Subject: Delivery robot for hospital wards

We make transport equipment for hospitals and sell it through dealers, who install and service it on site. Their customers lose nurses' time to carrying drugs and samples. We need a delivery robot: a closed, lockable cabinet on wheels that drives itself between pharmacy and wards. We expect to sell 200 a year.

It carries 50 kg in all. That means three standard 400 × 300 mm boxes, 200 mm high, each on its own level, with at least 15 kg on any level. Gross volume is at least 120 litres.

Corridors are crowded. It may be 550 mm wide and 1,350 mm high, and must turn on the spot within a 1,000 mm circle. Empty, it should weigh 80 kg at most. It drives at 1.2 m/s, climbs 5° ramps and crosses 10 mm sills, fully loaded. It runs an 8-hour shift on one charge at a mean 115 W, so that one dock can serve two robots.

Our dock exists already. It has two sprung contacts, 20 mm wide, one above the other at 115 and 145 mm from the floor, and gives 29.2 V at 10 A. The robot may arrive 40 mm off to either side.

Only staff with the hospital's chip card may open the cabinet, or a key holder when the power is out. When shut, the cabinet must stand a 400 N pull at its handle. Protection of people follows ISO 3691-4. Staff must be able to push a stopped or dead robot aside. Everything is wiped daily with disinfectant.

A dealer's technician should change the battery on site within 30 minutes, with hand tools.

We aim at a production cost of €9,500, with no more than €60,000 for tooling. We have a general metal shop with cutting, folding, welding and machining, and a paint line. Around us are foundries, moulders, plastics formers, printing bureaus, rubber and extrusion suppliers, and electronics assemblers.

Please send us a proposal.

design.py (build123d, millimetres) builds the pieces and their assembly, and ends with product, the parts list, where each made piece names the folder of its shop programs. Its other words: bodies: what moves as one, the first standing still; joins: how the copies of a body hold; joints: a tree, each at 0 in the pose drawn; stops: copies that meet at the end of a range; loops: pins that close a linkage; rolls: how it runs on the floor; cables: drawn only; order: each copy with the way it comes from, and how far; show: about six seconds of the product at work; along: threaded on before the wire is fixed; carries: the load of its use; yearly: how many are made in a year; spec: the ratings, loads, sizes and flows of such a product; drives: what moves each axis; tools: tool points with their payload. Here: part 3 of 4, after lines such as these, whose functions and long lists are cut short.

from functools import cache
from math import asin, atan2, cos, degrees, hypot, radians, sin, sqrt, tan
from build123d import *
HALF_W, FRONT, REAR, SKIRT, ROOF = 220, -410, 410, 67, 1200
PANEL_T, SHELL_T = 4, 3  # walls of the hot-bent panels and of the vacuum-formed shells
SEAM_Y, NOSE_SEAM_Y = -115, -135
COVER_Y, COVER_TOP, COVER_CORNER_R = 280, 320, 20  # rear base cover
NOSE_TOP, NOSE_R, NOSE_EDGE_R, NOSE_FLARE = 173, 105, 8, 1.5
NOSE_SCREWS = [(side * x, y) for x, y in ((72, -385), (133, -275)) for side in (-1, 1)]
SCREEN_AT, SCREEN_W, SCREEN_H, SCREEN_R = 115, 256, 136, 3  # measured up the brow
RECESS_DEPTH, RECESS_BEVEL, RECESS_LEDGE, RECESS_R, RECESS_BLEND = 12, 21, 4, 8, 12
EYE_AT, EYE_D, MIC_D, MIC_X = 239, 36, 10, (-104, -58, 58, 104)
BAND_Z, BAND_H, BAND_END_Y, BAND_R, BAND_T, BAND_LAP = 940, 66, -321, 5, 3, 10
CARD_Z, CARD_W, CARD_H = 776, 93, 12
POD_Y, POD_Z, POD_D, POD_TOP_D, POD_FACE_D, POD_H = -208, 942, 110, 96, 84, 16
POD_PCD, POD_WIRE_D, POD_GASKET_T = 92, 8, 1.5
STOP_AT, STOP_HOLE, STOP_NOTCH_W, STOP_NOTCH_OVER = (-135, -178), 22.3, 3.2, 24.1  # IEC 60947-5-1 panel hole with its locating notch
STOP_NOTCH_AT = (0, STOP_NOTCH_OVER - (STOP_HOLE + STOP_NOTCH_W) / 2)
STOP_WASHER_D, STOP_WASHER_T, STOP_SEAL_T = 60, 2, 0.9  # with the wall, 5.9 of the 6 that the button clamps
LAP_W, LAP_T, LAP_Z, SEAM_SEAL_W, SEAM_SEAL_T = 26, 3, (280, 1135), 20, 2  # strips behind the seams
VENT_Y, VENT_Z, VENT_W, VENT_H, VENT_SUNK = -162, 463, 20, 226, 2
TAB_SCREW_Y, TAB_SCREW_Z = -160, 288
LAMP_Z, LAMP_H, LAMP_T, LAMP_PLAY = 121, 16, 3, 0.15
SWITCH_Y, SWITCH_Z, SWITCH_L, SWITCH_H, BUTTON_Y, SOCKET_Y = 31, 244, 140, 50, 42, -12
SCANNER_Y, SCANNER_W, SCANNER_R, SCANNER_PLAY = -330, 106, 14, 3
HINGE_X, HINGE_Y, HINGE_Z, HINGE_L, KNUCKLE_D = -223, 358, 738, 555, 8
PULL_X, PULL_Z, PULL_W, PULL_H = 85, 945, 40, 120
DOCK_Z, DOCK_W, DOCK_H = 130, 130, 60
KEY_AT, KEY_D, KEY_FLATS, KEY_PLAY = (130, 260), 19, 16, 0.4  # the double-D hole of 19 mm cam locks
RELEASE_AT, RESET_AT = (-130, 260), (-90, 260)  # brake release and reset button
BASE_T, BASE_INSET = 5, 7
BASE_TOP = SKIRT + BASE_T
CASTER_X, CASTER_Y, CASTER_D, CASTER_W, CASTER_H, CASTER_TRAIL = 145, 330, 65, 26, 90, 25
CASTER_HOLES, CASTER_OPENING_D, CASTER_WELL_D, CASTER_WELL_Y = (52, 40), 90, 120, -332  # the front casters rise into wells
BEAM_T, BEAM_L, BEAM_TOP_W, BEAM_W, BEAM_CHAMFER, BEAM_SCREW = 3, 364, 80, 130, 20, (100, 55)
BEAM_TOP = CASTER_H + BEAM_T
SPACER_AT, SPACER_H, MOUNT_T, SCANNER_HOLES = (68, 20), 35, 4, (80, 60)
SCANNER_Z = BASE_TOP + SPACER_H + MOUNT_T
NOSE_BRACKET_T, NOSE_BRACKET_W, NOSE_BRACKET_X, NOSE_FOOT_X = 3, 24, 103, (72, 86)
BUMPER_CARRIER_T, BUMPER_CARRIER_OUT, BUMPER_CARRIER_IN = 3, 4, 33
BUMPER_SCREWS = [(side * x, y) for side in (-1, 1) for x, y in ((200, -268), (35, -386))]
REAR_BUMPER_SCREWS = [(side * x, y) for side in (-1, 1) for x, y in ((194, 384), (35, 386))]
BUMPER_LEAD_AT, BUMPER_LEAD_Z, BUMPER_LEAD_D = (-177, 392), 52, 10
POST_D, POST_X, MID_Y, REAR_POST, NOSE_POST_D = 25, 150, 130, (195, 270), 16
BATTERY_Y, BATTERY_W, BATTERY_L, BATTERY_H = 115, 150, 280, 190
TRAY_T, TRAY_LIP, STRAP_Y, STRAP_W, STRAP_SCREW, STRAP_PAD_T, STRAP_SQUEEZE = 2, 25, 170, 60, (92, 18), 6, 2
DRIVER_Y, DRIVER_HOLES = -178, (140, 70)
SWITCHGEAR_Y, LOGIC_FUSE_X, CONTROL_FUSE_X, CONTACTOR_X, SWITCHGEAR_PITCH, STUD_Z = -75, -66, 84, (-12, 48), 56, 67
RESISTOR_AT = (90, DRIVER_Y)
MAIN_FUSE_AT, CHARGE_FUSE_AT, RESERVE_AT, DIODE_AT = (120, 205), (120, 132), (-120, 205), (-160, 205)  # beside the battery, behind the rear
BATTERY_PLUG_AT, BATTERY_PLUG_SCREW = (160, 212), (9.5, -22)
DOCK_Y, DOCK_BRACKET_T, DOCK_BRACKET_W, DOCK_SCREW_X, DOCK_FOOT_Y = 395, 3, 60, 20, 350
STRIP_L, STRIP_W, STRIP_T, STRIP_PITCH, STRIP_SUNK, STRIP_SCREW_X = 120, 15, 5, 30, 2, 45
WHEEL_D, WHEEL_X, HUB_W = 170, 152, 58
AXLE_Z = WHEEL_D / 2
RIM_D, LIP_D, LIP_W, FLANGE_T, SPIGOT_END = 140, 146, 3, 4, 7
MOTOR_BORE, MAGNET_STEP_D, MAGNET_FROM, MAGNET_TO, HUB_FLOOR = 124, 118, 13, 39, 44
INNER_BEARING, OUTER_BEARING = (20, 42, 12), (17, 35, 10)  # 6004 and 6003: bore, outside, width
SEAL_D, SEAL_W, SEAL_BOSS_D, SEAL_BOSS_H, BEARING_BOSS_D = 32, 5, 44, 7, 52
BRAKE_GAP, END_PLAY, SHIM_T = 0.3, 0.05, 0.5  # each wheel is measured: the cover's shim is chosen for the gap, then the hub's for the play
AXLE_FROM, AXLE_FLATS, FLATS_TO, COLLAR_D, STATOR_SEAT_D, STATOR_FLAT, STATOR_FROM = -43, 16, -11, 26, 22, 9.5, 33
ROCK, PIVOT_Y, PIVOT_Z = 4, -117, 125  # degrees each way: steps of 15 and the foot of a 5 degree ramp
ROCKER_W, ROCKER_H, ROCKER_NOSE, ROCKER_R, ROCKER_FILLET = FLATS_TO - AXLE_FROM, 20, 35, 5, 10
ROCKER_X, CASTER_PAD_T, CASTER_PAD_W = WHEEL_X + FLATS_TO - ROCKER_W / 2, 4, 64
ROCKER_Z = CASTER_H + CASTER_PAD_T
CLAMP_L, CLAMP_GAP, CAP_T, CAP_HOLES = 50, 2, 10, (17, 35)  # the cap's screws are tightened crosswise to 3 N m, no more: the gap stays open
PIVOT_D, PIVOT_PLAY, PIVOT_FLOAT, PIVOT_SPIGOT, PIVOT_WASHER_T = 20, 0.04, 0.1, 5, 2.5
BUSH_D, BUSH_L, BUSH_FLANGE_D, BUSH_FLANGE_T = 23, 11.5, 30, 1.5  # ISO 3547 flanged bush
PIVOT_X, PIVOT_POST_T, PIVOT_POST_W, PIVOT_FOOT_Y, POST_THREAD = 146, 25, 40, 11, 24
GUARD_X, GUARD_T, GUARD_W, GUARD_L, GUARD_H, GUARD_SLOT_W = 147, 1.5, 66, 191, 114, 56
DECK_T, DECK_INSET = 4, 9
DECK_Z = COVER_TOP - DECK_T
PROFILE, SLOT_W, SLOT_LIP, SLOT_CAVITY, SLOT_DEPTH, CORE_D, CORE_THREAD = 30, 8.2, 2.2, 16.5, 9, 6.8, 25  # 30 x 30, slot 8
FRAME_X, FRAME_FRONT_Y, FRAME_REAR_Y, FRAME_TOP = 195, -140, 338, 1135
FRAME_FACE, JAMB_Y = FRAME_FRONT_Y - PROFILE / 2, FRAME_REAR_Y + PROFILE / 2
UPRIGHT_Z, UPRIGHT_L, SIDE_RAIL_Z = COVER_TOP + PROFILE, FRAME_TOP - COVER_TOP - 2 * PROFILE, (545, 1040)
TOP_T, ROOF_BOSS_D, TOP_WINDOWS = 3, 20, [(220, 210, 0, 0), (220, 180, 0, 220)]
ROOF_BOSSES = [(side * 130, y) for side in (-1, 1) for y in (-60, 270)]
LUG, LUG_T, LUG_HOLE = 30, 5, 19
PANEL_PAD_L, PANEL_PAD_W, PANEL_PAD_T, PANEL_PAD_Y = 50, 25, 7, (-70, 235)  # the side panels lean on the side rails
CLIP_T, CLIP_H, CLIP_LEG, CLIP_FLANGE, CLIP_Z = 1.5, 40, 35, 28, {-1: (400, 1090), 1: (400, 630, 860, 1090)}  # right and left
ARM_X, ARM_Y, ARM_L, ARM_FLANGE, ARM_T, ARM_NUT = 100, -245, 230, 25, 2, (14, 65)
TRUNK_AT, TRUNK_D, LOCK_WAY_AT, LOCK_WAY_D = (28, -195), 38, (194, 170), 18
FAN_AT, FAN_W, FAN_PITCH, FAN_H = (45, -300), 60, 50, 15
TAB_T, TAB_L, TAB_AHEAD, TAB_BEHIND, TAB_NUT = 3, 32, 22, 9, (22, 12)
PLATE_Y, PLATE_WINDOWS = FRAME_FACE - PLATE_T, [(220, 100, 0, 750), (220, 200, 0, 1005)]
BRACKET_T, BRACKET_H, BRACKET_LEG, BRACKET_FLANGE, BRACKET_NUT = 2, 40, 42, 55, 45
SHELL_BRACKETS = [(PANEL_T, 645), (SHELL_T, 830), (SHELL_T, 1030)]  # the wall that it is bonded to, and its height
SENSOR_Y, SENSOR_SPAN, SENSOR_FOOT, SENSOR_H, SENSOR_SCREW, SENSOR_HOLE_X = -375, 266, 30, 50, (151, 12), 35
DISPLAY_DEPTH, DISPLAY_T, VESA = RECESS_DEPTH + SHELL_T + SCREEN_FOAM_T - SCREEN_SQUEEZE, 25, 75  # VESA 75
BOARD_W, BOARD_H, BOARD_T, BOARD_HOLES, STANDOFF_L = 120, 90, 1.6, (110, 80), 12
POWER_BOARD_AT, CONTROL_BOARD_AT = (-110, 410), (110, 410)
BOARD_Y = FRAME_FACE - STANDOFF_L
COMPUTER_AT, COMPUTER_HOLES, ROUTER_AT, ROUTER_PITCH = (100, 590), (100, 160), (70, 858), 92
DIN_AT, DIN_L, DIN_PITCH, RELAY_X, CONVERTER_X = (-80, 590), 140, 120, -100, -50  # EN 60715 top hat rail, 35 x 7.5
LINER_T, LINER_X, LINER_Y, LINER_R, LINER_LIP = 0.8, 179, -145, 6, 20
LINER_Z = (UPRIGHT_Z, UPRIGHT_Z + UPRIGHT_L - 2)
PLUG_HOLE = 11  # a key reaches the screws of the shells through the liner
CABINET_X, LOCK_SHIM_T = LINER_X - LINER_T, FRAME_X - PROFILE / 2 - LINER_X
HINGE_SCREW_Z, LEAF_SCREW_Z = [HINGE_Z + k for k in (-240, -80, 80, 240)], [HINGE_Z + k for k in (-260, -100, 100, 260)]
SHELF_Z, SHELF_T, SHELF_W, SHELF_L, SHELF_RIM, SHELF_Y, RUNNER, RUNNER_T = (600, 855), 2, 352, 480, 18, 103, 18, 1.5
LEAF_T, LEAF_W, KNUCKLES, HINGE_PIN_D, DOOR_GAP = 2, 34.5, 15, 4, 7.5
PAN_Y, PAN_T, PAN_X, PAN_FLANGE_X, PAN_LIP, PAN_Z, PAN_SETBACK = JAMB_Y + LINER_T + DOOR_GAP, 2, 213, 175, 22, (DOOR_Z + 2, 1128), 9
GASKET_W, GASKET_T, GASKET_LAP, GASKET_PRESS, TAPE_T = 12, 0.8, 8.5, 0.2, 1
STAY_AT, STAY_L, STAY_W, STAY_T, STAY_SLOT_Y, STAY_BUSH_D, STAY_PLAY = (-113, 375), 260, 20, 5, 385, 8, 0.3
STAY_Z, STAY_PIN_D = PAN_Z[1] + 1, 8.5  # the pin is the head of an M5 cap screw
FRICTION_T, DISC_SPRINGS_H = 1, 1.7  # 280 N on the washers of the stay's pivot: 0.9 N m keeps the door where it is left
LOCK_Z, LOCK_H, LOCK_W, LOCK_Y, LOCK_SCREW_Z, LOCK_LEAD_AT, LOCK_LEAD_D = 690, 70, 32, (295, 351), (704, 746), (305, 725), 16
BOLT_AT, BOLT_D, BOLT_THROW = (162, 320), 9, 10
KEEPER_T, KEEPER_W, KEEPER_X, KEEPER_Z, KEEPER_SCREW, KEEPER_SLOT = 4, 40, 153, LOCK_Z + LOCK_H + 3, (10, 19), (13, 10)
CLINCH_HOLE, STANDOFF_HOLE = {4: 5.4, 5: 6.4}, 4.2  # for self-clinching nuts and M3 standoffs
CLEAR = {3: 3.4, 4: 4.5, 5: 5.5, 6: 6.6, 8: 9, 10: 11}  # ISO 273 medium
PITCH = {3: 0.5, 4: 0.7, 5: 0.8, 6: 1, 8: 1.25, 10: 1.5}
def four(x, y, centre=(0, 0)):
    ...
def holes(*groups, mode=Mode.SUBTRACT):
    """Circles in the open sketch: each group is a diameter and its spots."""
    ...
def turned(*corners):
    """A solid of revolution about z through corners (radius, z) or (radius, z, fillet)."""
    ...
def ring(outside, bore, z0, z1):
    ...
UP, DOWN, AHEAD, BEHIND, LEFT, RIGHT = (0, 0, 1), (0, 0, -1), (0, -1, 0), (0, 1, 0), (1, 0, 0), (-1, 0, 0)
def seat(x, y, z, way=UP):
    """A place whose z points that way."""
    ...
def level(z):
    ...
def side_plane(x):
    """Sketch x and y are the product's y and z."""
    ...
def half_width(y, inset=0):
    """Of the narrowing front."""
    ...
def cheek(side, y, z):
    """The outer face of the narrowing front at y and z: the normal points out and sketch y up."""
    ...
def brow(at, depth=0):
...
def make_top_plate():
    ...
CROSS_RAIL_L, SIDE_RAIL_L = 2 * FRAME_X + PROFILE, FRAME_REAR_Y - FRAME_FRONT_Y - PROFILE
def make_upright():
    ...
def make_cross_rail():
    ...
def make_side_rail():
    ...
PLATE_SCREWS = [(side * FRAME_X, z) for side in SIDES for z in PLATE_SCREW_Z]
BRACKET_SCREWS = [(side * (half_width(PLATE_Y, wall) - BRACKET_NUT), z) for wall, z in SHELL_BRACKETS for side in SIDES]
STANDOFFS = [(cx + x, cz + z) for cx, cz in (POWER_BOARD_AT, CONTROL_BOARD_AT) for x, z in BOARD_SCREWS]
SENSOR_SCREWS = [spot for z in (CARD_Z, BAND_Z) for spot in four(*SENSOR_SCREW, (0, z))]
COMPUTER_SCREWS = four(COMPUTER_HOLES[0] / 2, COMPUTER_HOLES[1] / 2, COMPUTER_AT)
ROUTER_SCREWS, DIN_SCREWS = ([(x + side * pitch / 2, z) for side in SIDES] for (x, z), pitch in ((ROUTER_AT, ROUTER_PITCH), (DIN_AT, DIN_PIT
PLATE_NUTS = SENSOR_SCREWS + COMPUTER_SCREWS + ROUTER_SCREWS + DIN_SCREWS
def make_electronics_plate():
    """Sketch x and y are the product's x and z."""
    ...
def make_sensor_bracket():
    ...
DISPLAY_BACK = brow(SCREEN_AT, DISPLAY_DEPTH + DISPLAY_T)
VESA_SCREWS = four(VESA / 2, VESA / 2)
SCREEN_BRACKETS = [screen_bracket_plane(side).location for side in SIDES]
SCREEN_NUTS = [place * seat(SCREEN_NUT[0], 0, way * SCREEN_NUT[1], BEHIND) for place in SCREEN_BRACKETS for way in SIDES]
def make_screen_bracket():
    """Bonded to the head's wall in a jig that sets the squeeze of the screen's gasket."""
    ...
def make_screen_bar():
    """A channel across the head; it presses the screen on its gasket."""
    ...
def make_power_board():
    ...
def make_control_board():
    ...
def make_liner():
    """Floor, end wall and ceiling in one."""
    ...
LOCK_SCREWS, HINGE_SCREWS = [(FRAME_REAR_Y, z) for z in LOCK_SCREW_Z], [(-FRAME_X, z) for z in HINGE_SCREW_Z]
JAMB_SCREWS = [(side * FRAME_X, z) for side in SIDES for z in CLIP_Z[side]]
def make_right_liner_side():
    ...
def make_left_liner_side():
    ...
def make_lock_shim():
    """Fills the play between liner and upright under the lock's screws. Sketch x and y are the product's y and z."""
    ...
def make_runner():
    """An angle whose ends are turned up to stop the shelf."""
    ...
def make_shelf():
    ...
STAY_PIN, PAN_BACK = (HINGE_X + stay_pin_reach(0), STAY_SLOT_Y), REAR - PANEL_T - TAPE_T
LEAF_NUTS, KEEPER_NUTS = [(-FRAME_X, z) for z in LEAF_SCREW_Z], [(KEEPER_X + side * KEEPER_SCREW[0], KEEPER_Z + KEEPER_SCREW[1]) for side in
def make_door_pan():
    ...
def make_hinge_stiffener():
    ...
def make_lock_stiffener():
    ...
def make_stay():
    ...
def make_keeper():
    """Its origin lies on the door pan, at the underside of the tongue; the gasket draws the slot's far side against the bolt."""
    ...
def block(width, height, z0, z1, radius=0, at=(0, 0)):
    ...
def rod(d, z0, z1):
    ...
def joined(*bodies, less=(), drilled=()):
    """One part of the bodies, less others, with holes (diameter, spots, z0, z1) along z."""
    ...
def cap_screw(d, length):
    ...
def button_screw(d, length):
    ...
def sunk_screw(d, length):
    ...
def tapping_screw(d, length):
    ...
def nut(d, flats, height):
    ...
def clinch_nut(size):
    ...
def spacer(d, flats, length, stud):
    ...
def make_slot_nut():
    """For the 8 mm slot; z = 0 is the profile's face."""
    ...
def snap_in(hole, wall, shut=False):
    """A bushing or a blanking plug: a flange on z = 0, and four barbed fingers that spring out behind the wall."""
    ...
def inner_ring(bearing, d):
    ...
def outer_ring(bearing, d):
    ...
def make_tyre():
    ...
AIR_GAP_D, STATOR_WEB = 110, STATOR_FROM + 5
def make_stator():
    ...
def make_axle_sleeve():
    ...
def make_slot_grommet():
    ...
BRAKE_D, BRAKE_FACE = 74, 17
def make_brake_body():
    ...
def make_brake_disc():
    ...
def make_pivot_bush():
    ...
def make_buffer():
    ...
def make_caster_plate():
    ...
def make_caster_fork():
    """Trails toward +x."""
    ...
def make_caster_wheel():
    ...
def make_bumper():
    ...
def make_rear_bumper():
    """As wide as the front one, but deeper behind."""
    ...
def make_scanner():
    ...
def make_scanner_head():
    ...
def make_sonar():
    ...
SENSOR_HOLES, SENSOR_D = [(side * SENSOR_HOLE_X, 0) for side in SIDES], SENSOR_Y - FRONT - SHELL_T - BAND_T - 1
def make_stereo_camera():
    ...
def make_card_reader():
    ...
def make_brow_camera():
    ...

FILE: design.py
def make_display():
    return joined(block(SCREEN_W + 27, SCREEN_H + 39, 0, DISPLAY_T, 5), drilled=[(4, VESA_SCREWS, 0, 9)])


def make_speaker():
    return turned((0, POD_FLOOR), (18, POD_FLOOR), (18, 6), (33, 11), (33, 13), (29, 13), (8, 8), (0, 9))


STOP_L = 45


def make_stop_seal():
    with BuildPart() as seal:
        with BuildSketch(level(STOP_SEAL_T)):
            Circle(30 / 2)
            holes((22, [(0, 0)]), (STOP_NOTCH_W, [STOP_NOTCH_AT]))
        extrude(amount=-1)
    return seal.part


def make_stop_button():
    body = turned((0, -STOP_L), (10, -STOP_L), (10, -14), (11, -14), (11, STOP_SEAL_T), (15, STOP_SEAL_T), (15, 4), (10, 4), (10, 8), (20, 10), (20, 18, 4), (0, 19))
    return joined(body, Pos(STOP_NOTCH_AT) * rod(STOP_NOTCH_W - 0.3, 0.2 - SHELL_T - STOP_WASHER_T, STOP_SEAL_T))


FITTING_L = 32


def make_push_button():
    return turned((0, -FITTING_L), (BUTTON_D / 2, -FITTING_L), (BUTTON_D / 2, 0), (13, 0), (12, 2), (8.5, 2), (8.5, 1), (8, 1), (8, 2), (0, 2))


def make_charge_socket():
    return joined(block(FLAP_W, FLAP_H, -FLAP_T, 0, 3), rod(SOCKET_D, -FITTING_L, -FLAP_T))


def make_key_release():
    flats = [block(4, KEY_D, -FITTING_L, 0, at=(side * (KEY_FLATS / 2 + 2), 0)) for side in SIDES]
    return joined(turned((0, -FITTING_L), (KEY_D / 2, -FITTING_L), (KEY_D / 2, 0), (11.5, 0), (10.5, 2.5), (0, 2.5)), less=[block(1.5, 8, -4, 2.5), *flats])


def led_strip(way):
    return corner_strip(way, LAMP_T, 2, LAMP_H - 4, 3)


# ---------------------------------------------------------------- bought: supply, computers and the door's hardware

EAR_T = 3


def make_battery():
    return block(BATTERY_W, BATTERY_L, 0, BATTERY_H, 6)


DRIVER_H = 31


def make_motor_driver():
    return joined(block(150, 97, 0, EAR_T, 3), block(128, 97, EAR_T, DRIVER_H, 2), drilled=[(CLEAR[4], four(DRIVER_HOLES[0] / 2, DRIVER_HOLES[1] / 2), 0, EAR_T)])


SWITCHGEAR_EARS, STUD_X, FUSE_H, FUSE_STUD_Y = [(0, way * SWITCHGEAR_PITCH / 2) for way in SIDES], 10, 28, 15


def with_ears(*bodies):
    return joined(block(20, SWITCHGEAR_PITCH + 12, 0, EAR_T, 5), *bodies, drilled=[(CLEAR[4], SWITCHGEAR_EARS, 0, EAR_T)])


def make_contactor():
    return with_ears(block(40, 40, 0, 55, 10), *(Pos(side * STUD_X, 0) * rod(6, 55, STUD_Z) for side in SIDES))


def make_fuse():
    return with_ears(block(22, 44, 0, 18, 3), *(Pos(0, way * FUSE_STUD_Y) * rod(5, 18, FUSE_H) for way in SIDES))


CASE_L, RESISTOR_H, DIODE_H, RESERVE_H = 44, 15, 30, 110


def make_case(width, height):
    return with_ears(block(width, CASE_L, 0, height, 2))


PLUG_W, PLUG_L, PLUG_H, PLUG_POLE_X = 36, 81, 16, 8


def make_battery_plug():  # both halves as one; the rear one pulls off
    return joined(block(PLUG_W, PLUG_L, 0, PLUG_H, 2), drilled=[(CLEAR[3], [(side * BATTERY_PLUG_SCREW[0], BATTERY_PLUG_SCREW[1]) for side in SIDES], 0, PLUG_H)])


STRIP_NUT_H, RING_LUG_T, RING_LUG_L = 5, 0.8, 20


def make_ring_lug():
    barrel = seat(0, 0, RING_LUG_T / 2, LEFT) * rod(6, RING_LUG_L / 2, RING_LUG_L)
    return joined(rod(8, 0, RING_LUG_T), block(RING_LUG_L / 2 + 1, 5, 0, RING_LUG_T, at=(RING_LUG_L / 4, 0)), barrel, drilled=[(4.3, [(0, 0)], 0, RING_LUG_T)])


COMPUTER_W, COMPUTER_H, COMPUTER_D, ROUTER_D = 114, 150, 50, 28


def make_computer():
    fins = [block(3, COMPUTER_H / 2, COMPUTER_D - 6, COMPUTER_D, at=(x, -15)) for x in range(-48, 49, 8)]
    return joined(block(COMPUTER_W, COMPUTER_HOLES[1] + 12, 0, EAR_T, 3), block(COMPUTER_W, COMPUTER_H, EAR_T, COMPUTER_D, 2), less=fins,
                  drilled=[(CLEAR[4], four(COMPUTER_HOLES[0] / 2, COMPUTER_HOLES[1] / 2), 0, EAR_T)])


def make_router():
    return joined(block(ROUTER_PITCH + 12, 30, 0, EAR_T, 3), block(80, 70, 0, ROUTER_D, 4), drilled=[(CLEAR[4], [(side * ROUTER_PITCH / 2, 0) for side in SIDES], 0, EAR_T)])


def make_din_rail():
    return joined(block(DIN_L, 27, 0, 7.5), block(DIN_L, 35, 6.5, 7.5), less=[block(DIN_L, 25, 1, 7.5)], drilled=[(CLEAR[4], [(side * DIN_PITCH / 2, 0) for side in SIDES], 0, 1)])


RELAY_H, CONVERTER_H = 100, 125


def din_unit(width, height, depth):
    return joined(block(width, height, 4, depth, 2), less=[block(width, 35, 6.5, 7.5), block(width, 33.8, 4, 6.5)])


def make_fan():
    corners = [(way * FAN_PITCH / 2,) * 2 for way in SIDES]
    with BuildPart() as rotor:
        add(rod(24, 0, FAN_H - 1))
        with PolarLocations(FAN_W / 4 + 4, 7):
            add(block(FAN_W / 2 - 9, 7, 3, 5))
    return joined(joined(block(FAN_W, FAN_W, 0, FAN_H, 4), less=[rod(FAN_W - 4, 0, FAN_H)]), rotor.part, drilled=[(CLEAR[4], corners, 0, FAN_H)])


FAN_GUARD_T = 2


def make_fan_guard():
    with BuildPart() as guard:
        with BuildSketch():
            RectangleRounded(FAN_W, FAN_W, 4)
            for radius in range(FAN_W // 2 - 2, 6, -7):
                Circle(radius, mode=Mode.SUBTRACT)
                Circle(radius - 5)
            for angle in (0, 90):
                Rectangle(FAN_W, 2, rotation=angle)
            holes((CLEAR[4], four(FAN_PITCH / 2, FAN_PITCH / 2)))
        extrude(amount=FAN_GUARD_T)
    return guard.part


def hinge_leaf(way, first, screws):
    """About the hinge's axis, from its middle. way: -1 on the frame, 1 on the door."""
    step, r = HINGE_L / KNUCKLES, KNUCKLE_D / 2
    middle = (PAN_Y if way > 0 else PAN_Y - DOOR_GAP) - HINGE_Y - way * LEAF_T / 2
    with BuildPart() as leaf:
        add(block(LEAF_W - r - 0.3, LEAF_T, -HINGE_L / 2, HINGE_L / 2, at=((LEAF_W + r + 0.3) / 2, middle)))
        with Locations(*((0, 0, k * step - HINGE_L / 2) for k in range(first, KNUCKLES, 2))):
            add(joined(rod(KNUCKLE_D, 0.05, step - 0.05), block(KNUCKLE_D, LEAF_T, 0.05, step - 0.05, at=(r, middle)), less=[rod(HINGE_PIN_D + (0.1 if way > 0 else -0.04), 0, step)]))
        with BuildSketch(Plane.XZ):
            holes((CLEAR[5], [(-FRAME_X - HINGE_X, z - HINGE_Z) for z in screws]), mode=Mode.ADD)
        extrude(amount=KNUCKLE_D, both=True, mode=Mode.SUBTRACT)
    return leaf.part


def make_hinge_pin():
    return joined(rod(HINGE_PIN_D, -HINGE_L / 2, HINGE_L / 2), rod(HINGE_PIN_D + 0.8, HINGE_L / 2 - 0.05, HINGE_L / 2 + 1.5))


def make_panel_pad():
    return block(PANEL_PAD_L, PANEL_PAD_W, 0, PANEL_PAD_T)


def make_door_gasket():
    """A flat foot and a thin lip, drawn bent as it lies on the jamb."""
    width, height, tip = 2 * (LINER_X + GASKET_LAP), LINER_Z[1] - LINER_Z[0] + 2 * GASKET_LAP, DOOR_GAP + GASKET_PRESS
    with BuildPart() as gasket:
        add(block(width, height, 0, GASKET_T, GASKET_W + 2))
        for wall, mode in ((1.5 * GASKET_T, Mode.ADD), (0, Mode.SUBTRACT)):
            for z, inset in ((0, GASKET_W - wall), (tip, 3 - wall)):
                with BuildSketch(level(z)):
                    RectangleRounded(width - 2 * inset, height - 2 * inset, GASKET_W + 2 - inset)
            loft(ruled=True, mode=mode)
    return gasket.part


def make_disc_springs():
    """Two, rim to rim."""
    half = [(7.6, DISC_SPRINGS_H / 2), (4.1, 0.6), (4.1, 0), (4.6, 0), (8, DISC_SPRINGS_H / 2 - 0.6)]
    return turned(*half, *((r, DISC_SPRINGS_H - z) for r, z in reversed(half[1:])))


BOLT_L, LOCK_SEAT, LOCK_BUSH_L = 36, 20, 4


def make_lock():
    with BuildPart() as lock:
        add(block(LOCK_W, LOCK_Y[1] - LOCK_Y[0], 0, LOCK_H, 2, (CABINET_X - LOCK_W / 2, sum(LOCK_Y) / 2)))
        with Locations(seat(CABINET_X, LOCK_LEAD_AT[0], LOCK_LEAD_AT[1] - LOCK_Z, LEFT)):  # the bush of lead and cord
            add(rod(LOCK_LEAD_D - 2, 0, LOCK_BUSH_L))
        with Locations((*BOLT_AT, LOCK_H)):
            Hole(BOLT_D / 2 + 0.05, 6)
            add(rod(BOLT_D + 3.1, -BOLT_L, -6), mode=Mode.SUBTRACT)
        with Locations(*(seat(CABINET_X - LOCK_W, FRAME_REAR_Y, z - LOCK_Z, RIGHT) for z in LOCK_SCREW_Z)):
            CounterBoreHole(CLEAR[5] / 2, 5, LOCK_W - LOCK_SEAT)
    return lock.part


def make_lock_bolt():
    """z = 0 is the top of the case; the ramp lets the door slam shut."""
    with BuildPart() as bolt:
        add([rod(BOLT_D, -6, BOLT_THROW - 1.5), rod(BOLT_D + 3, BOLT_THROW - BOLT_L, -6)])
        split(bisect_by=Plane((0, BOLT_D / 2, 0), z_dir=(0, 1, 1)), keep=Keep.BOTTOM)
    return bolt.part


# ---------------------------------------------------------------- places

HERE = Pos(0, 0, 0)
OTHER_SIDE = Rot(0, 180, 0)
LAMP_PLACES = [Pos(0, 0, 2 * LAMP_Z) * OTHER_SIDE, HERE]
WHEELS = [Plane((side * WHEEL_X, 0, AXLE_Z), x_dir=UP, z_dir=(side, 0, 0)).location for side in SIDES]
HANDED = [Rot(0, 0, 180), HERE]  # turns a piece of the left side for the right
PIVOTS = [seat(side * PIVOT_X, PIVOT_Y, PIVOT_Z, (-side, 0, 0)) for side in SIDES]
CASTER_PLATES = [Pos(x, y, 0) * (UPRIGHT if y < 0 else HERE) for x, y in CASTERS]
SWIVELS = (-40, -140, 150, 150)  # the ways that the casters trail, from +x
FORKS = [Pos(x, y, 0) * Rot(0, 0, angle) for (x, y), angle in zip(CASTERS, SWIVELS)]
CASTER_AXLES = [fork * seat(CASTER_TRAIL, 0, CASTER_D / 2, AHEAD) for fork in FORKS]
PODS = [cheek(side, POD_Y, POD_Z).offset(POD_GASKET_T).location for side in SIDES]
BRACKETS = [Pos(side * half_width(PLATE_Y, wall), PLATE_Y, z) * (HERE if side > 0 else OTHER_SIDE) for wall, z in SHELL_BRACKETS for side in SIDES]
SWITCH_PLANE = Plane((-HALF_W, SWITCH_Y, SWITCH_Z), x_dir=AHEAD, z_dir=RIGHT)
BUTTON, SOCKET = (SWITCH_PLANE.location * Pos(SWITCH_Y - y, 0) for y in (BUTTON_Y, SOCKET_Y))
KEY, RELEASE, RESET = (rear_plane(*spot).location for spot in (KEY_AT, RELEASE_AT, RESET_AT))
DOCK = seat(0, DOCK_Y, DOCK_Z, BEHIND)
RING_LUGS = [DOCK * seat(x, y, -STRIP_NUT_H, DOWN) * Rot(0, 0, 180) for x, y in TERMINAL_SCREWS]
CLIPS = [Pos(0, 0, z) * (HERE if x > 0 else OTHER_SIDE) for x, z in JAMB_SCREWS]
HINGE, CABINET_BOLT = Pos(HINGE_X, HINGE_Y, HINGE_Z), Pos(*BOLT_AT, LOCK_Z + LOCK_H)
STAY_ANGLE = degrees(atan2(STAY_PIN[1] - STAY_AT[1], STAY_PIN[0] - STAY_AT[0]))
STAY_BUSH_L, WASHER_T, STAY_TOP = 2 * FRICTION_T + TOP_T + DISC_SPRINGS_H, 1, STAY_Z + STAY_T
TRAY_TOP, TOP_Z = BASE_TOP + TRAY_T, FRAME_TOP + TOP_T


def on_top(z, spots):
    return [seat(x, y, z) for x, y in spots]


def beneath(z, spots):
    return [seat(x, y, z, DOWN) for x, y in spots]


def in_front(y, spots):
    return [seat(x, y, z, AHEAD) for x, z in spots]


def behind(y, spots):
    return [seat(x, y, z, BEHIND) for x, z in spots]


def within(places, spots):
    return [place * spot for place in places for spot in spots]


def lug_place(x, y, z, inward, way):
    """From the spot of its screw; way is where its bonded leg points."""
    return Plane(Vector(x, y, z) - Vector(inward) * LUG_HOLE, x_dir=inward, z_dir=way).location


def side_lugs(spots):
    return [lug_place(x, y, BASE_TOP, RIGHT if x > 0 else LEFT, UP) for x, y in spots]


def across(y, z, way):
    """A cross rail, with its counterbores opening that way."""
    return Plane((-CROSS_RAIL_L / 2, y, z), x_dir=(0, -way[2], 0), z_dir=LEFT).location


if __name__ == "__main__":
    lug, bracket, slot_nut, sonar, cross_rail = make_lug(), make_shell_bracket(), make_slot_nut(), make_sonar(), make_cross_rail()
    m4_nut, m5_nut = clinch_nut(4), clinch_nut(5)

    def at(places, piece):
        return [place * piece for place in places]

    assembly = Compound(children=[
        Pos(0, 0, SKIRT) * make_base_plate(),  # Base plate-1
        Pos(0, 0, SKIRT) * make_bumper_carrier(),  # Bumper carrier-1
        *at(beneath(SKIRT - BUMPER_CARRIER_T, BUMPER_SCREWS + REAR_BUMPER_SCREWS), cap_screw(5, 8)),  # Bumper screw
        HERE * make_bumper(),  # Bumper-1
        Pos(0, 0, SKIRT) * make_rear_bumper_carrier(),  # Rear bumper carrier-1
        HERE * make_rear_bumper_band(),  # Rear bumper band-1
        HERE * make_rear_bumper(),  # Rear bumper-1
        Pos(*BUMPER_LEAD_AT, BASE_TOP) * snap_in(BUMPER_LEAD_D, BASE_T),  # Bumper grommet-1
        Pos(0, CASTER_Y, BASE_TOP) * make_caster_beam(),  # Caster beam-1
        *at(beneath(CASTER_H, DOCK_FEET), m5_nut),  # Beam nut
        *at(on_top(BASE_TOP + BEAM_T, BEAM_SCREWS), cap_screw(5, 8)),  # Beam screw
        *at(CASTER_PLATES, make_caster_plate()),  # Caster plate
        *at(FORKS, make_caster_fork()),  # Caster fork
        *at(CASTER_AXLES, make_caster_wheel()),  # Caster wheel
        *at(on_top(ROCKER_Z, [(side * (ROCKER_X + CASTER_HOLES[1]), y) for side in SIDES for y in ROCKER_SCREW_Y]), cap_screw(6, 10)),  # Caster screw
        *at(within(CASTER_PLATES[2:], on_top(BEAM_TOP, CASTER_SCREWS)), cap_screw(6, 10)),  # Caster screw

        *at(WHEELS, make_axle()),  # Axle
        *at(WHEELS, make_axle_sleeve()),  # Axle sleeve
        *at(WHEELS, make_slot_grommet()),  # Axle grommet
        *at(WHEELS, inner_ring(INNER_BEARING, 27)),  # Cover bearing inner ring

        *at(WHEELS, outer_ring(INNER_BEARING, 27)),  # Cover bearing outer ring
        *at(within(WHEELS, [Pos(0, 0, HUB_FLOOR)]), inner_ring(OUTER_BEARING, 22.8)),  # Hub bearing inner ring
        *at(within(WHEELS, [Pos(0, 0, HUB_FLOOR)]), outer_ring(OUTER_BEARING, 22.8)),  # Hub bearing outer ring
        *at(WHEELS, make_stator()),  # Wheel stator
        *at(WHEELS, ring(MOTOR_BORE - 0.1, AIR_GAP_D, MAGNET_FROM, MAGNET_TO)),  # Wheel rotor
        *at(WHEELS, make_brake_body()),  # Brake body
        *at(within(WHEELS, on_top(STATOR_WEB, BRAKE_SCREWS)), cap_screw(3, 10)),  # Brake screw
        *at(WHEELS, make_brake_disc()),  # Brake disc
        *at(within(WHEELS, beneath(0, BRAKE_SCREWS)), sunk_screw(4, 12)),  # Brake disc screw
        *at(WHEELS, ring(52, 32.2, STATOR_WEB, STATOR_WEB + 3)),  # Encoder head
        *at(WHEELS, ring(52, 38, HUB_FLOOR - 2, HUB_FLOOR)),  # Encoder ring
        *at(WHEELS, make_hub()),  # Hub
        *at(WHEELS, make_tyre()),  # Tyre
        *at(WHEELS, make_hub_cover()),  # Hub cover
        *at(WHEELS, ring(COLLAR_D, INNER_BEARING[0] + 0.1, INNER_BEARING[2], COLLAR_FROM)),  # Cover shim
        *at(WHEELS, ring(STATOR_SEAT_D, OUTER_BEARING[0] + 0.1, STATOR_TO, HUB_FLOOR - END_PLAY)),  # Hub shim
        *at(WHEELS, ring(SEAL_D + 0.2, 2 * INNER_JOURNAL_R, -SEAL_BOSS_H, SEAL_W - SEAL_BOSS_H)),  # Axle seal
        *at(within(WHEELS, beneath(0, RIM_SCREWS)), sunk_screw(4, 12)),  # Hub screw

        *at([Pos(side * ROCKER_X, 0, 0) for side in SIDES], make_rocker()),  # Rocker
        *at(within(PIVOTS, [seat(0, 0, ROCKER_FROM, DOWN), seat(0, 0, ROCKER_FROM + ROCKER_W)]), make_pivot_bush()),  # Pivot bush
        *at(on_top(CAP_Z, [(side * ROCKER_X, 0) for side in SIDES]), make_axle_cap()),  # Axle cap
        *at(beneath(CAP_Z - CAP_T, [(side * ROCKER_X + x, y) for side in SIDES for x, y in CAP_SCREWS]), cap_screw(5, 25)),  # Axle cap screw
        *at(within(CASTER_PLATES[:2], [Pos(0, 0, CASTER_H)]), make_caster_pad()),  # Caster pad
        *at(on_top(ROCKER_TOP, [(side * ROCKER_X, y) for side in SIDES for y in ROCKER_SCREW_Y]), cap_screw(6, 30)),  # Rocker screw
        *at([place * turn for place, turn in zip(on_top(BASE_TOP, PIVOT_POSTS), HANDED)], make_pivot_post()),  # Pivot post
        *at(PIVOTS, make_pivot_sleeve()),  # Pivot sleeve
        *at(PIVOTS, ring(BUSH_FLANGE_D, 10.5, JOURNAL_TO, JOURNAL_TO + PIVOT_WASHER_T)),  # Pivot washer
        *at(within(PIVOTS, [Pos(0, 0, JOURNAL_TO + PIVOT_WASHER_T)]), cap_screw(10, 65)),  # Pivot screw
        *at(on_top(BASE_TOP, BUFFERS), make_buffer()),  # Rocker buffer
        *at(within(HANDED, [Pos(GUARD_X, 0, BASE_TOP)]), make_wheel_guard()),  # Wheel guard
        *at(on_top(BASE_TOP + GUARD_T, GUARD_SCREWS), button_screw(4, 8)),  # Guard screw

        Pos(0, BATTERY_Y, BASE_TOP) * make_battery_tray(),  # Battery tray-1
        Pos(0, BATTERY_Y, TRAY_TOP) * make_battery(),  # Battery-1
        Pos(0, STRAP_Y, TRAY_TOP) * make_battery_strap(),  # Battery strap-1
        Pos(0, STRAP_Y, TRAY_TOP + STRAP_H) * make_strap_pad(),  # Strap pad-1
        *at(on_top(TRAY_TOP + TRAY_T, STRAP_SCREWS), cap_screw(5, 10)),  # Strap screw
        Pos(0, DRIVER_Y, BASE_TOP) * make_motor_driver(),  # Motor driver-1
        Pos(*BATTERY_PLUG_AT, BASE_TOP) * make_battery_plug(),  # Battery plug-1
        *at(on_top(BASE_TOP + PLUG_H, PLUG_SCREWS), cap_screw(3, 20)),  # Battery plug screw
        Pos(*MAIN_FUSE_AT, BASE_TOP) * make_fuse(),  # Main fuse-1
        Pos(*CHARGE_FUSE_AT, BASE_TOP) * make_fuse(),  # Charge fuse-1
        Pos(LOGIC_FUSE_X, SWITCHGEAR_Y, BASE_TOP) * make_fuse(),  # Logic fuse-1
        Pos(CONTROL_FUSE_X, SWITCHGEAR_Y, BASE_TOP) * make_fuse(),  # Control fuse-1
        Pos(*RESISTOR_AT, BASE_TOP) * make_case(16, RESISTOR_H),  # Precharge resistor-1
        Pos(*DIODE_AT, BASE_TOP) * make_case(36, DIODE_H),  # Charge diode-1
        Pos(*RESERVE_AT, BASE_TOP) * make_case(28, RESERVE_H),  # Reserve pack-1
        *at(on_top(BASE_TOP, [(x, SWITCHGEAR_Y) for x in CONTACTOR_X]), make_contactor()),  # Contactor
        *at(on_top(BASE_TOP + EAR_T, DRIVER_SCREWS + SWITCHGEAR_SCREWS), button_screw(4, 8)),  # Switchgear screw
        *at(on_top(BASE_TOP, SPACERS), spacer(5, 8, SPACER_H, 6)),  # Scanner spacer
        Pos(0, SCANNER_Y, SCANNER_Z - MOUNT_T) * make_scanner_mount(),  # Scanner mount-1
        Pos(0, SCANNER_Y, SCANNER_Z) * make_scanner(),  # Laser scanner-1
        Pos(0, SCANNER_Y, SCANNER_Z) * make_scanner_head(),  # Laser scanner head-1
        *at(beneath(SCANNER_Z - MOUNT_T, [(x, y + SCANNER_Y) for x, y in SCANNER_SCREWS]), button_screw(5, 10)),  # Scanner screw
        *at(on_top(SCANNER_Z, SPACERS), button_screw(5, 10)),  # Mount screw
        Pos(0, DOCK_Y, BEAM_TOP) * make_dock_bracket(),  # Dock bracket-1
        DOCK * make_dock_block(),  # Dock block-1
        *at(within([DOCK], on_top(DOCK_T - STRIP_SUNK, [(0, way * STRIP_PITCH / 2) for way in SIDES])), make_dock_strip()),  # Dock strip
        *at(within([DOCK], on_top(DOCK_T - STRIP_SUNK + STRIP_T, STRIP_SCREWS)), sunk_screw(4, 30)),  # Strip screw
        *at(within([DOCK], beneath(0, STRIP_SCREWS)) + within(RING_LUGS, [Pos(0, 0, RING_LUG_T)]) + within([DOCK], beneath(DOCK_T - STRIP_SUNK, TERMINAL_SCREWS)), joined(nut(4, 7, 3.2), ring(6.6, 4, 3.2, STRIP_NUT_H))),  # Strip nut
        *at(RING_LUGS, make_ring_lug()),  # Ring lug
        *at(within([DOCK], beneath(-DOCK_BRACKET_T, DOCK_SCREWS)), button_screw(5, 16)),  # Dock block screw
        *at(on_top(BEAM_TOP + DOCK_BRACKET_T, DOCK_FEET), button_screw(5, 10)),  # Dock bracket screw
        *at(on_top(BASE_TOP, POSTS), make_post()),  # Post
        *at(beneath(SKIRT, PIVOT_FEET + POSTS), cap_screw(8, 20)),  # Post foot screw

        *at(on_top(BASE_TOP, NOSE_POSTS), make_nose_post()),  # Nose post
        *at(beneath(SKIRT - BUMPER_CARRIER_T, NOSE_POSTS), cap_screw(5, 20)),  # Nose post screw
        *at(within([Pos(0, NOSE_BRACKET_AT[1], 0)], HANDED), make_nose_bracket()),  # Nose bracket
        *at(on_top(BASE_TOP + NOSE_BRACKET_T, NOSE_FEET), cap_screw(5, 8)),  # Nose bracket screw
        HERE * make_nose(),  # Nose-1
        *at(on_top(NOSE_TOP, NOSE_SCREWS), sunk_screw(3, 10)),  # Nose screw
        *at(LAMP_PLACES, make_front_lens()),  # Front lens
        *at(LAMP_PLACES, led_strip(-1)),  # Front lamp

        Pos(0, 0, DECK_Z) * make_deck(),  # Deck-1
        *at([across(y, COVER_TOP + PROFILE / 2, UP) for y in (FRAME_FRONT_Y, FRAME_REAR_Y, MID_Y)], cross_rail),  # Cross rail
        *at([across(y, FRAME_TOP - PROFILE / 2, UP) for y in (FRAME_FRONT_Y, FRAME_REAR_Y)], cross_rail),  # Cross rail
        *at([Pos(x, y, UPRIGHT_Z) * Rot(0, 0, 180 * (y > 0)) for x, y in UPRIGHTS], make_upright()),  # Upright
        *at(behind(FRAME_FRONT_Y + PROFILE / 2, SIDE_RAILS := [(side * FRAME_X, z) for side in SIDES for z in SIDE_RAIL_Z]), make_side_rail()),  # Side rail
        *at(in_front(FRAME_FACE + SLOT_DEPTH, SIDE_RAILS) + behind(JAMB_Y - SLOT_DEPTH, SIDE_RAILS), cap_screw(8, 40)),  # Rail screw
        tab_plane(-1).location * make_right_tab(),  # Right panel tab-1
        tab_plane(1).location * make_left_tab(),  # Left panel tab-1
        *at(beneath(DECK_Z - TAB_T, TAB_SCREWS), m5_nut),  # Tab nut
        *at([cheek(side, TAB_SCREW_Y, TAB_SCREW_Z).location * seat(0, 0, -PANEL_T - TAB_T, DOWN) for side in SIDES], m4_nut),  # Front panel nut
        *at(on_top(COVER_TOP, TAB_SCREWS), button_screw(5, 10)),  # Tab screw
        *at(beneath(DECK_Z, UPRIGHTS) + on_top(TOP_Z, UPRIGHTS), cap_screw(8, 55)),  # Upright screw
        Pos(0, 0, FRAME_TOP) * make_top_plate(),  # Top plate-1
        *at(on_top(UPRIGHT_Z - SLOT_DEPTH, [spot for spot in POSTS if abs(spot[0]) == POST_X]), cap_screw(8, 40)),  # Post rail screw
        *at(on_top(COVER_TOP, [spot for spot in PIVOT_POSTS + POSTS if abs(spot[0]) != POST_X]), cap_screw(8, 20)),  # Post deck screw
        *at(in_front(FRAME_FACE, PLATE_SCREWS) + behind(JAMB_Y, HINGE_SCREWS + JAMB_SCREWS), slot_nut),  # Slot nut
        *at([seat(FRAME_X - PROFILE / 2, FRAME_REAR_Y, z, RIGHT) for z in LOCK_SCREW_Z], slot_nut),  # Slot nut
        *at(on_top(COVER_TOP, TRUNKS), snap_in(TRUNK_D, DECK_T)),  # Trunk grommet
        Pos(*LOCK_WAY_AT, COVER_TOP) * snap_in(LOCK_WAY_D, DECK_T),  # Lock grommet-1
        *at(on_top(COVER_TOP, FANS), make_fan()),  # Fan
        *at(on_top(COVER_TOP + FAN_H, FANS), make_fan_guard()),  # Fan guard
        *at(on_top(COVER_TOP + FAN_H + FAN_GUARD_T, FAN_SCREWS), button_screw(4, 25)),  # Fan screw
        HERE * make_chin(),  # Chin-1
        *at([Pos(side * ARM_X, ARM_Y, DECK_Z) * Rot(0, 0, 180 * (side < 0)) for side in SIDES], make_chin_arm()),  # Chin arm
        *at(beneath(DECK_Z - ARM_T, ARM_SCREWS), m5_nut),  # Chin nut
        *at(on_top(COVER_TOP, ARM_SCREWS), button_screw(5, 10)),  # Chin screw

        seat(0, FRAME_FACE, 0, AHEAD) * make_electronics_plate(),  # Electronics plate-1
        *at(in_front(PLATE_Y, PLATE_SCREWS), button_screw(5, 10)),  # Plate screw
        *at(behind(FRAME_FACE, PLATE_NUTS), m4_nut),  # Plate nut
        *at(in_front(FRAME_FACE, STANDOFFS), ring(STANDOFF_HOLE, 3, 0, STANDOFF_L)),  # Board standoff
        *at(in_front(BOARD_Y, [POWER_BOARD_AT]), make_power_board()),  # Power board
        *at(in_front(BOARD_Y, [CONTROL_BOARD_AT]), make_control_board()),  # Control board
        *at(in_front(BOARD_Y - BOARD_T, STANDOFFS), cap_screw(3, 10)),  # Board screw
        *at(in_front(PLATE_Y, [COMPUTER_AT]), make_computer()),  # Computer
        *at(in_front(PLATE_Y, [ROUTER_AT]), make_router()),  # Router
        *at(in_front(PLATE_Y - EAR_T, COMPUTER_SCREWS + ROUTER_SCREWS), button_screw(4, 10)),  # Computer screw
        *at(in_front(PLATE_Y, [DIN_AT]), make_din_rail()),  # DIN rail
        *at(in_front(PLATE_Y - 1, DIN_SCREWS), button_screw(4, 8)),  # DIN rail screw
        seat(RELAY_X, PLATE_Y, DIN_AT[1], AHEAD) * din_unit(45, RELAY_H, 112),  # Safety relay-1
        seat(CONVERTER_X, PLATE_Y, DIN_AT[1], AHEAD) * din_unit(32, CONVERTER_H, 106),  # DC converter-1
        *at([Pos(0, PLATE_Y, z) for z in (CARD_Z, BAND_Z)], make_sensor_bracket()),  # Sensor bracket
        *at(in_front(PLATE_Y - BRACKET_T, SENSOR_SCREWS), button_screw(4, 8)),  # Sensor bracket screw
        seat(0, SENSOR_Y, CARD_Z, AHEAD) * make_card_reader(),  # Card reader-1
        seat(0, SENSOR_Y, BAND_Z, AHEAD) * make_stereo_camera(),  # Stereo camera-1
        *at(behind(SENSOR_Y + BRACKET_T, [(x, z) for z in (CARD_Z, BAND_Z) for x, _ in SENSOR_HOLES]), button_screw(4, 8)),  # Sensor screw
        *at(SCREEN_BRACKETS, make_screen_bracket()),  # Screen bracket
        *at(within(SCREEN_NUTS, [seat(0, 0, -BRACKET_T, DOWN)]), m5_nut),  # Screen nut
        DISPLAY_BACK.location * make_screen_bar(),  # Screen bar-1
        *at(within(SCREEN_NUTS, [Pos(0, 0, BRACKET_T)]), button_screw(5, 8)),  # Screen bar screw
        DISPLAY_BACK.location * make_display(),  # Touch screen-1
        *at(within([DISPLAY_BACK.location], beneath(-BRACKET_T, VESA_SCREWS)), button_screw(4, 8)),  # Display screw

        HERE * make_front_panel(),  # Front panel-1
        *at(FRONT_SONARS + REAR_SONARS, sonar),  # Sonar pair
        *at([cheek(side, VENT_Y, VENT_Z).location * UPRIGHT for side in SIDES], make_vent_insert()),  # Vent insert
        *at([cheek(side, TAB_SCREW_Y, TAB_SCREW_Z).location for side in SIDES], sunk_screw(4, 10)),  # Front panel screw
        *at(BRACKETS, bracket),  # Shell bracket
        *at(in_front(PLATE_Y - BRACKET_T, BRACKET_SCREWS), m5_nut),  # Bracket nut
        *at(behind(FRAME_FACE, BRACKET_SCREWS), button_screw(5, 10)),  # Shell screw
        HERE * make_head_seal(),  # Head seal-1
        HERE * make_head(),  # Head-1
        HERE * make_roof_seal(),  # Roof seal-1
        HERE * make_sensor_band(),  # Sensor band-1
        face_plane(0, CARD_Z).location * make_card_insert(),  # Card insert-1
        brow(SCREEN_AT, RECESS_DEPTH + SHELL_T).location * make_screen_gasket(),  # Screen gasket-1
        brow(EYE_AT).location * make_brow_camera(),  # Brow camera-1
        *at(PODS, make_pod_ring()),  # Pod ring
        *at(PODS, make_speaker()),  # Speaker
        *at(within(PODS, [Pos(0, 0, POD_H - POD_CAP_T)]), make_pod_cap()),  # Pod cap
        *at(PODS, make_pod_gasket()),  # Pod gasket
        *at(within(PODS, [spot * seat(0, 0, -POD_GASKET_T - SHELL_T, DOWN) for spot in PolarLocations(POD_PCD / 2, 3, start_angle=90)]), tapping_screw(4.2, 13)),  # Pod screw
        STOP_PLANE.location * make_stop_button(),  # Emergency stop button-1
        STOP_PLANE.location * make_stop_seal(),  # Stop seal-1
        STOP_PLANE.offset(-SHELL_T).location * make_stop_washer(),  # Stop washer-1
        STOP_PLANE.location * seat(0, 0, -SHELL_T - STOP_WASHER_T, DOWN) * nut(22, 26, 3),  # Stop nut-1

        HERE * make_right_panel(),  # Right panel-1
        HERE * make_left_panel(),  # Left panel-1
        *at(side_lugs(BASE_LUG_SCREWS + COVER_LUG_SCREWS) + [lug_place(x, y, DECK_Z, AHEAD, DOWN) for x, y in SILL_SCREWS], lug),  # Panel lug
        *at(beneath(SKIRT, BASE_LUG_SCREWS + COVER_LUG_SCREWS) + on_top(COVER_TOP, SILL_SCREWS), button_screw(5, 10)),  # Lug screw
        *at([seat(side * (HALF_W - PANEL_T), y, z, (-side, 0, 0)) for side in SIDES for y in PANEL_PAD_Y for z in SIDE_RAIL_Z], make_panel_pad()),  # Panel pad
        *at(CLIPS, make_panel_clip()),  # Panel clip
        *at([seat(side * (HALF_W - PANEL_T), SEAM_Y, sum(LAP_Z) / 2, (-side, 0, 0)) for side in SIDES], make_lap_strip()),  # Lap strip
        SWITCH_PLANE.location * make_switch_plate(),  # Switch plate-1
        BUTTON * make_push_button(),  # Power button-1
        RELEASE * make_push_button(),  # Brake release switch-1
        RESET * make_push_button(),  # Reset button-1
        *at([BUTTON * seat(0, 0, -PANEL_T - 2, DOWN), *within([RELEASE, RESET], [seat(0, 0, -PANEL_T, DOWN)])], nut(BUTTON_D, 26, 3)),  # Button nut
        SOCKET * make_charge_socket(),  # Charge socket-1
        SOCKET * seat(0, 0, -PANEL_T - 2, DOWN) * nut(SOCKET_D, 19, 3),  # Socket nut-1
        HERE * make_rear_cover(),  # Rear cover-1
        *at(LAMP_PLACES, make_rear_lens()),  # Rear lens
        *at(LAMP_PLACES, led_strip(1)),  # Rear lamp
        KEY * make_key_release(),  # Key release-1
        KEY * seat(0, 0, -PANEL_T, DOWN) * nut(KEY_D, 22, 3),  # Key nut-1
        HERE * make_roof(),  # Roof-1
        *at(on_top(TOP_Z, ROOF_BOSSES), make_roof_boss()),  # Roof boss
        *at(beneath(FRAME_TOP, ROOF_BOSSES), button_screw(5, 10)),  # Roof screw

        HERE * make_liner(),  # Liner-1
        HERE * make_right_liner_side(),  # Right liner side-1
        HERE * make_left_liner_side(),  # Left liner side-1
        side_plane(LINER_X).location * make_lock_shim(),  # Lock shim-1
        *at(behind(LINER_Y + LINER_T, BRACKET_SCREWS) + beneath(LINER_Z[1] - LINER_T, ROOF_BOSSES), snap_in(PLUG_HOLE, LINER_T, shut=True)),  # Liner plug
        *at([Pos(side * CABINET_X, SHELF_Y, z) * Rot(0, 0, 180 * (side > 0)) for z in SHELF_Z for side in SIDES], make_runner()),  # Shelf runner
        *at([Pos(0, SHELF_Y, z) for z in SHELF_Z], make_shelf()),  # Shelf
        *at(behind(JAMB_Y + LINER_T + LEAF_T, HINGE_SCREWS), button_screw(5, 10)),  # Hinge screw
        *at(behind(JAMB_Y + LINER_T + CLIP_T, JAMB_SCREWS), button_screw(5, 10)),  # Jamb screw
        Pos(0, 0, LOCK_Z) * make_lock(),  # Door lock-1
        CABINET_BOLT * make_lock_bolt(),  # Lock bolt-1
        *at([seat(CABINET_X - LOCK_SEAT, FRAME_REAR_Y, z, RIGHT) for z in LOCK_SCREW_Z], cap_screw(5, 30)),  # Lock screw
        HINGE * hinge_leaf(-1, 0, HINGE_SCREW_Z),  # Frame hinge leaf-1
        HINGE * hinge_leaf(1, 1, LEAF_SCREW_Z),  # Door hinge leaf-1
        HINGE * make_hinge_pin(),  # Hinge pin-1
        HERE * make_door_pan(),  # Door pan-1
        HERE * make_hinge_stiffener(),  # Hinge stiffener-1
        HERE * make_lock_stiffener(),  # Lock stiffener-1
        *at(behind(PAN_Y + 2 * PAN_T, LEAF_NUTS + KEEPER_NUTS), m5_nut),  # Door nut
        *at(in_front(PAN_Y - LEAF_T, LEAF_NUTS), button_screw(5, 10)),  # Door screw
        *at(in_front(PAN_Y - KEEPER_T, KEEPER_NUTS), button_screw(5, 12)),  # Keeper screw
        Pos(KEEPER_X, PAN_Y, KEEPER_Z) * make_keeper(),  # Keeper-1
        seat(0, PAN_Y, sum(LINER_Z) / 2, AHEAD) * make_door_gasket(),  # Door gasket-1
        *at(behind(PAN_BACK, [(0, PAN_Z[0] + PAN_LIP - 8), (0, PAN_Z[1] - PAN_LIP + 8)]), block(2 * PAN_FLANGE_X, 16, 0, TAPE_T)),  # Door tape

        HERE * make_door_skin(),  # Door skin-1
        rear_plane(PULL_X, PULL_Z).location * make_door_pull(),  # Door pull-1
        Pos(*STAY_AT, STAY_Z) * Rot(0, 0, STAY_ANGLE) * make_stay(),  # Door stay-1
        Pos(*STAY_AT, STAY_TOP) * ring(STAY_BUSH_D, 5.2, 0, STAY_BUSH_L),  # Stay bush-1
        *at([Pos(*STAY_AT, z) for z in (STAY_TOP, TOP_Z)], ring(STAY_W, STAY_BUSH_D + 0.2, 0, FRICTION_T)),  # Friction washer
        Pos(*STAY_AT, TOP_Z + FRICTION_T) * make_disc_springs(),  # Stay spring-1
        Pos(*STAY_AT, STAY_TOP + STAY_BUSH_L) * ring(10, 5.3, 0, WASHER_T),  # Stay washer-1
        Pos(*STAY_AT, STAY_TOP + STAY_BUSH_L + WASHER_T) * button_screw(5, 12),  # Stay pivot screw-1
        seat(*STAY_PIN, STAY_Z, DOWN) * cap_screw(5, 6),  # Stay pin screw-1
    ])


# ---------------------------------------------------------------- pieces

def made(names, material, finish):
    return {name: {"folder": name.lower().replace(" ", "_"), "material": material, "finish": finish} for name in names.split(", ")}


def standard(size, names):
    return {name: {"bought": size} for name in names.split(", ")}


def machine_screws(size, names):
    """A patch locks them against the shaking on sills; a liquid would crack the ABS."""
    return standard(size + " with nylon patch", names)


def bought(what, finish, grams, material="ABS", threads=(), **more):
    return {"bought": what, "finish": finish, "material": material, "grams": grams, "threads": list(threads), **more}


def thread(d, z0, z1, spot=(0, 0), male=False, pitch=None):
    return {"male": male, "d": d, "pitch": pitch or PITCH[d], "from": [*spot, z0], "to": [*spot, z1]}


def tapped_at(d, spots, z0, z1):
    return [thread(d, z0, z1, spot) for spot in spots]


WHITE, BLACK, STEEL, ALU = "#f4f4f2 paint", "black plastic", "mild steel S235", "aluminium 6061-T6"
MOTOR = "frameless outer-rotor brushless hub motor kit, 24 V 200 W, 8 N m, with Hall sensors"
BRAKE = "permanent-magnet power-off brake 24 V 12 W, 16 N m"
PUSH_BUTTON = "stainless steel", 35, "stainless steel 304", [thread(BUTTON_D, 0, -14, male=True, pitch=1)]
CASTER = "swivel plate caster 65 x 26, polyurethane tread, ball bearings, 60 kg"
SCANNER = "2D safety laser scanner, 24 V 10 W, 30 m, with two protective-field outputs and a lit head"
LOCK = "fail-secure motor bolt lock, 12 V 8 W, holds 500 N, pulls 60 N, spring return, with door switch and cord release"

PIECES = {
    **made("Head, Roof, Nose, Chin, Front panel, Right panel, Left panel, Rear cover, Door skin, Pod cap", "ABS", WHITE),
    **made("Lap strip", "ABS", "white plastic"),
    **made("Sensor band", "acrylic", "#10131c plastic"),
    **made("Front lens, Rear lens", "acrylic", "#8d8f92 plastic"),
    **made("Pod ring, Vent insert, Card insert", "PA12", "#14161f paint"),
    **made("Switch plate, Door pull", "PA12", WHITE),
    **made("Pod gasket, Screen gasket, Strap pad", "foam", "black foam"),
    **made("Base plate, Bumper carrier, Caster beam, Battery tray, Battery strap, Dock bracket", STEEL, "black paint"),
    **made("Axle cap, Caster pad, Nose bracket, Panel lug, Panel clip, Shell bracket, Screen bracket, Right panel tab, Left panel tab, Stop washer", STEEL, "zinc steel"),
    **made("Deck, Top plate, Electronics plate, Scanner mount, Post, Pivot post, Nose post, Roof boss, Hub, Hub cover, Rocker", ALU, "aluminium"),
    **made("Upright, Cross rail, Side rail", "aluminium 6063-T6", "aluminium"),
    **made("Sensor bracket, Screen bar, Chin arm, Wheel guard, Door pan, Hinge stiffener, Lock stiffener, Rear bumper carrier, Rear bumper band", "aluminium 5052-H32", "aluminium"),
    **made("Shelf", "aluminium 5052-H32", WHITE),
    **made("Liner, Right liner side, Left liner side, Lock shim, Shelf runner, Keeper, Door stay", "stainless steel 304", "stainless steel"),
    **made("Axle, Pivot sleeve", "steel C45", "steel"),
    **made("Dock block", "acetal (POM)", BLACK),
    **made("Dock strip", "copper", "nickel"),
    **made("Power board, Control board", "FR4", "green"),

    **machine_screws("ISO4762 M3x10", "Brake screw, Board screw"),
    **machine_screws("ISO4762 M3x20", "Battery plug screw"),
    **machine_screws("ISO4762 M5x6", "Stay pin screw"),
    **machine_screws("ISO4762 M5x8", "Bumper screw, Beam screw, Nose bracket screw"),
    **machine_screws("ISO4762 M5x10", "Strap screw"),
    **machine_screws("ISO4762 M5x20", "Nose post screw"),
    **machine_screws("ISO4762 M5x25", "Axle cap screw"),
    **machine_screws("ISO4762 M5x30", "Lock screw"),
    **machine_screws("ISO4762 M6x10", "Caster screw"),
    **machine_screws("ISO4762 M6x30", "Rocker screw"),
    **machine_screws("ISO4762 M8x20", "Post foot screw, Post deck screw"),
    **machine_screws("ISO4762 M8x40", "Rail screw, Post rail screw"),
    **machine_screws("ISO4762 M8x55", "Upright screw"),
    **machine_screws("ISO4762 M10x65", "Pivot screw"),
    **machine_screws("ISO7380 M4x8", "Switchgear screw, Guard screw, DIN rail screw, Sensor bracket screw, Sensor screw, Display screw"),
    **machine_screws("ISO7380 M4x10", "Computer screw"),
    **machine_screws("ISO7380 M4x25", "Fan screw"),
    **machine_screws("ISO7380 M5x8", "Screen bar screw"),
    **machine_screws("ISO7380 M5x10", "Scanner screw, Mount screw, Dock bracket screw, Chin screw, Tab screw, Plate screw"),
    **machine_screws("ISO7380 M5x10", "Shell screw, Lug screw, Roof screw, Hinge screw, Jamb screw, Door screw"),
    **machine_screws("ISO7380 M5x12", "Keeper screw, Stay pivot screw"),
    **machine_screws("ISO7380 M5x16", "Dock block screw"),
    **machine_screws("ISO10642 M3x10", "Nose screw"),
    **machine_screws("ISO10642 M4x10", "Front panel screw"),
    **machine_screws("ISO10642 M4x12", "Hub screw, Brake disc screw"),
    **machine_screws("ISO10642 M4x30 fully threaded", "Strip screw"),
    **standard("TAPPING 4.2x13", "Pod screw"),
    **standard("ISO10511 M4", "Strip nut"),
    **standard("ISO7089 M5", "Stay washer"),
    **standard("CLINCH M4", "Plate nut, Front panel nut"),
    **standard("CLINCH M5", "Beam nut, Chin nut, Tab nut, Screen nut, Bracket nut, Door nut"),
    **standard("STANDOFF M3x12", "Board standoff"),
    **standard("BEARING 6004", "Cover bearing inner ring, Cover bearing outer ring"),
    **standard("BEARING 6003", "Hub bearing inner ring, Hub bearing outer ring"),
    "Slot nut": bought("T-slot nut M5 with spring ball, slot 8", "zinc steel", 11, STEEL, [thread(5, -0.6, -6.8)]),
    "Scanner spacer": bought("hexagon spacer M5 x 35, male-female", "zinc steel", 14, STEEL, [thread(5, 0, -6, male=True), thread(5, SPACER_H, SPACER_H - 10)]),
    "Stay bush": bought("spacer bush 8 x 5.2 x 6.7", "brass", 2, "brass C360"),
    "Friction washer": bought("friction washer 20 x 8.2 x 1", "brown plastic", 0.4, "phenolic laminate"),
    "Stay spring": bought("two disc springs DIN 2093 B16 in series, 2.1 free, 280 N at 1.7", "blackened steel", 1.4, "spring steel"),
    "Trunk grommet": bought("snap-in cable grommet bushing for a 38 hole", BLACK, 2, "PA6"),
    "Lock grommet": bought("snap-in cable grommet bushing for an 18 hole", BLACK, 1, "PA6"),
    "Liner plug": bought("snap-in blanking plug for an 11 hole", "white plastic", 0.3, "PA6"),
    "Panel pad": bought("self-adhesive foam pad 50 x 25 x 7", "black foam", 0.5, "foam"),
    "Head seal": bought("self-adhesive EPDM strip 20 x 2, 900 long", "grey rubber", 40, "rubber EPDM"),
    "Roof seal": bought("self-adhesive EPDM strip 20 x 2, 510 long", "grey rubber", 23, "rubber EPDM"),

    "Wheel stator": bought(MOTOR, "copper", 900, "electrical steel M270-35A"),
    "Wheel rotor": bought(MOTOR, "dark grey paint", 490, STEEL),
    "Brake body": bought(BRAKE, "blackened steel", 300, STEEL, tapped_at(3, BRAKE_SCREWS, STATOR_FROM, STATOR_FROM - 8)),
    "Brake disc": bought(BRAKE, "steel", 140, STEEL, tapped_at(4, BRAKE_SCREWS, SPIGOT_END, BRAKE_FACE - 2)),
    "Encoder head": bought("magnetic encoder read head, 4096 counts, 5 V", "green", 8, "FR4"),
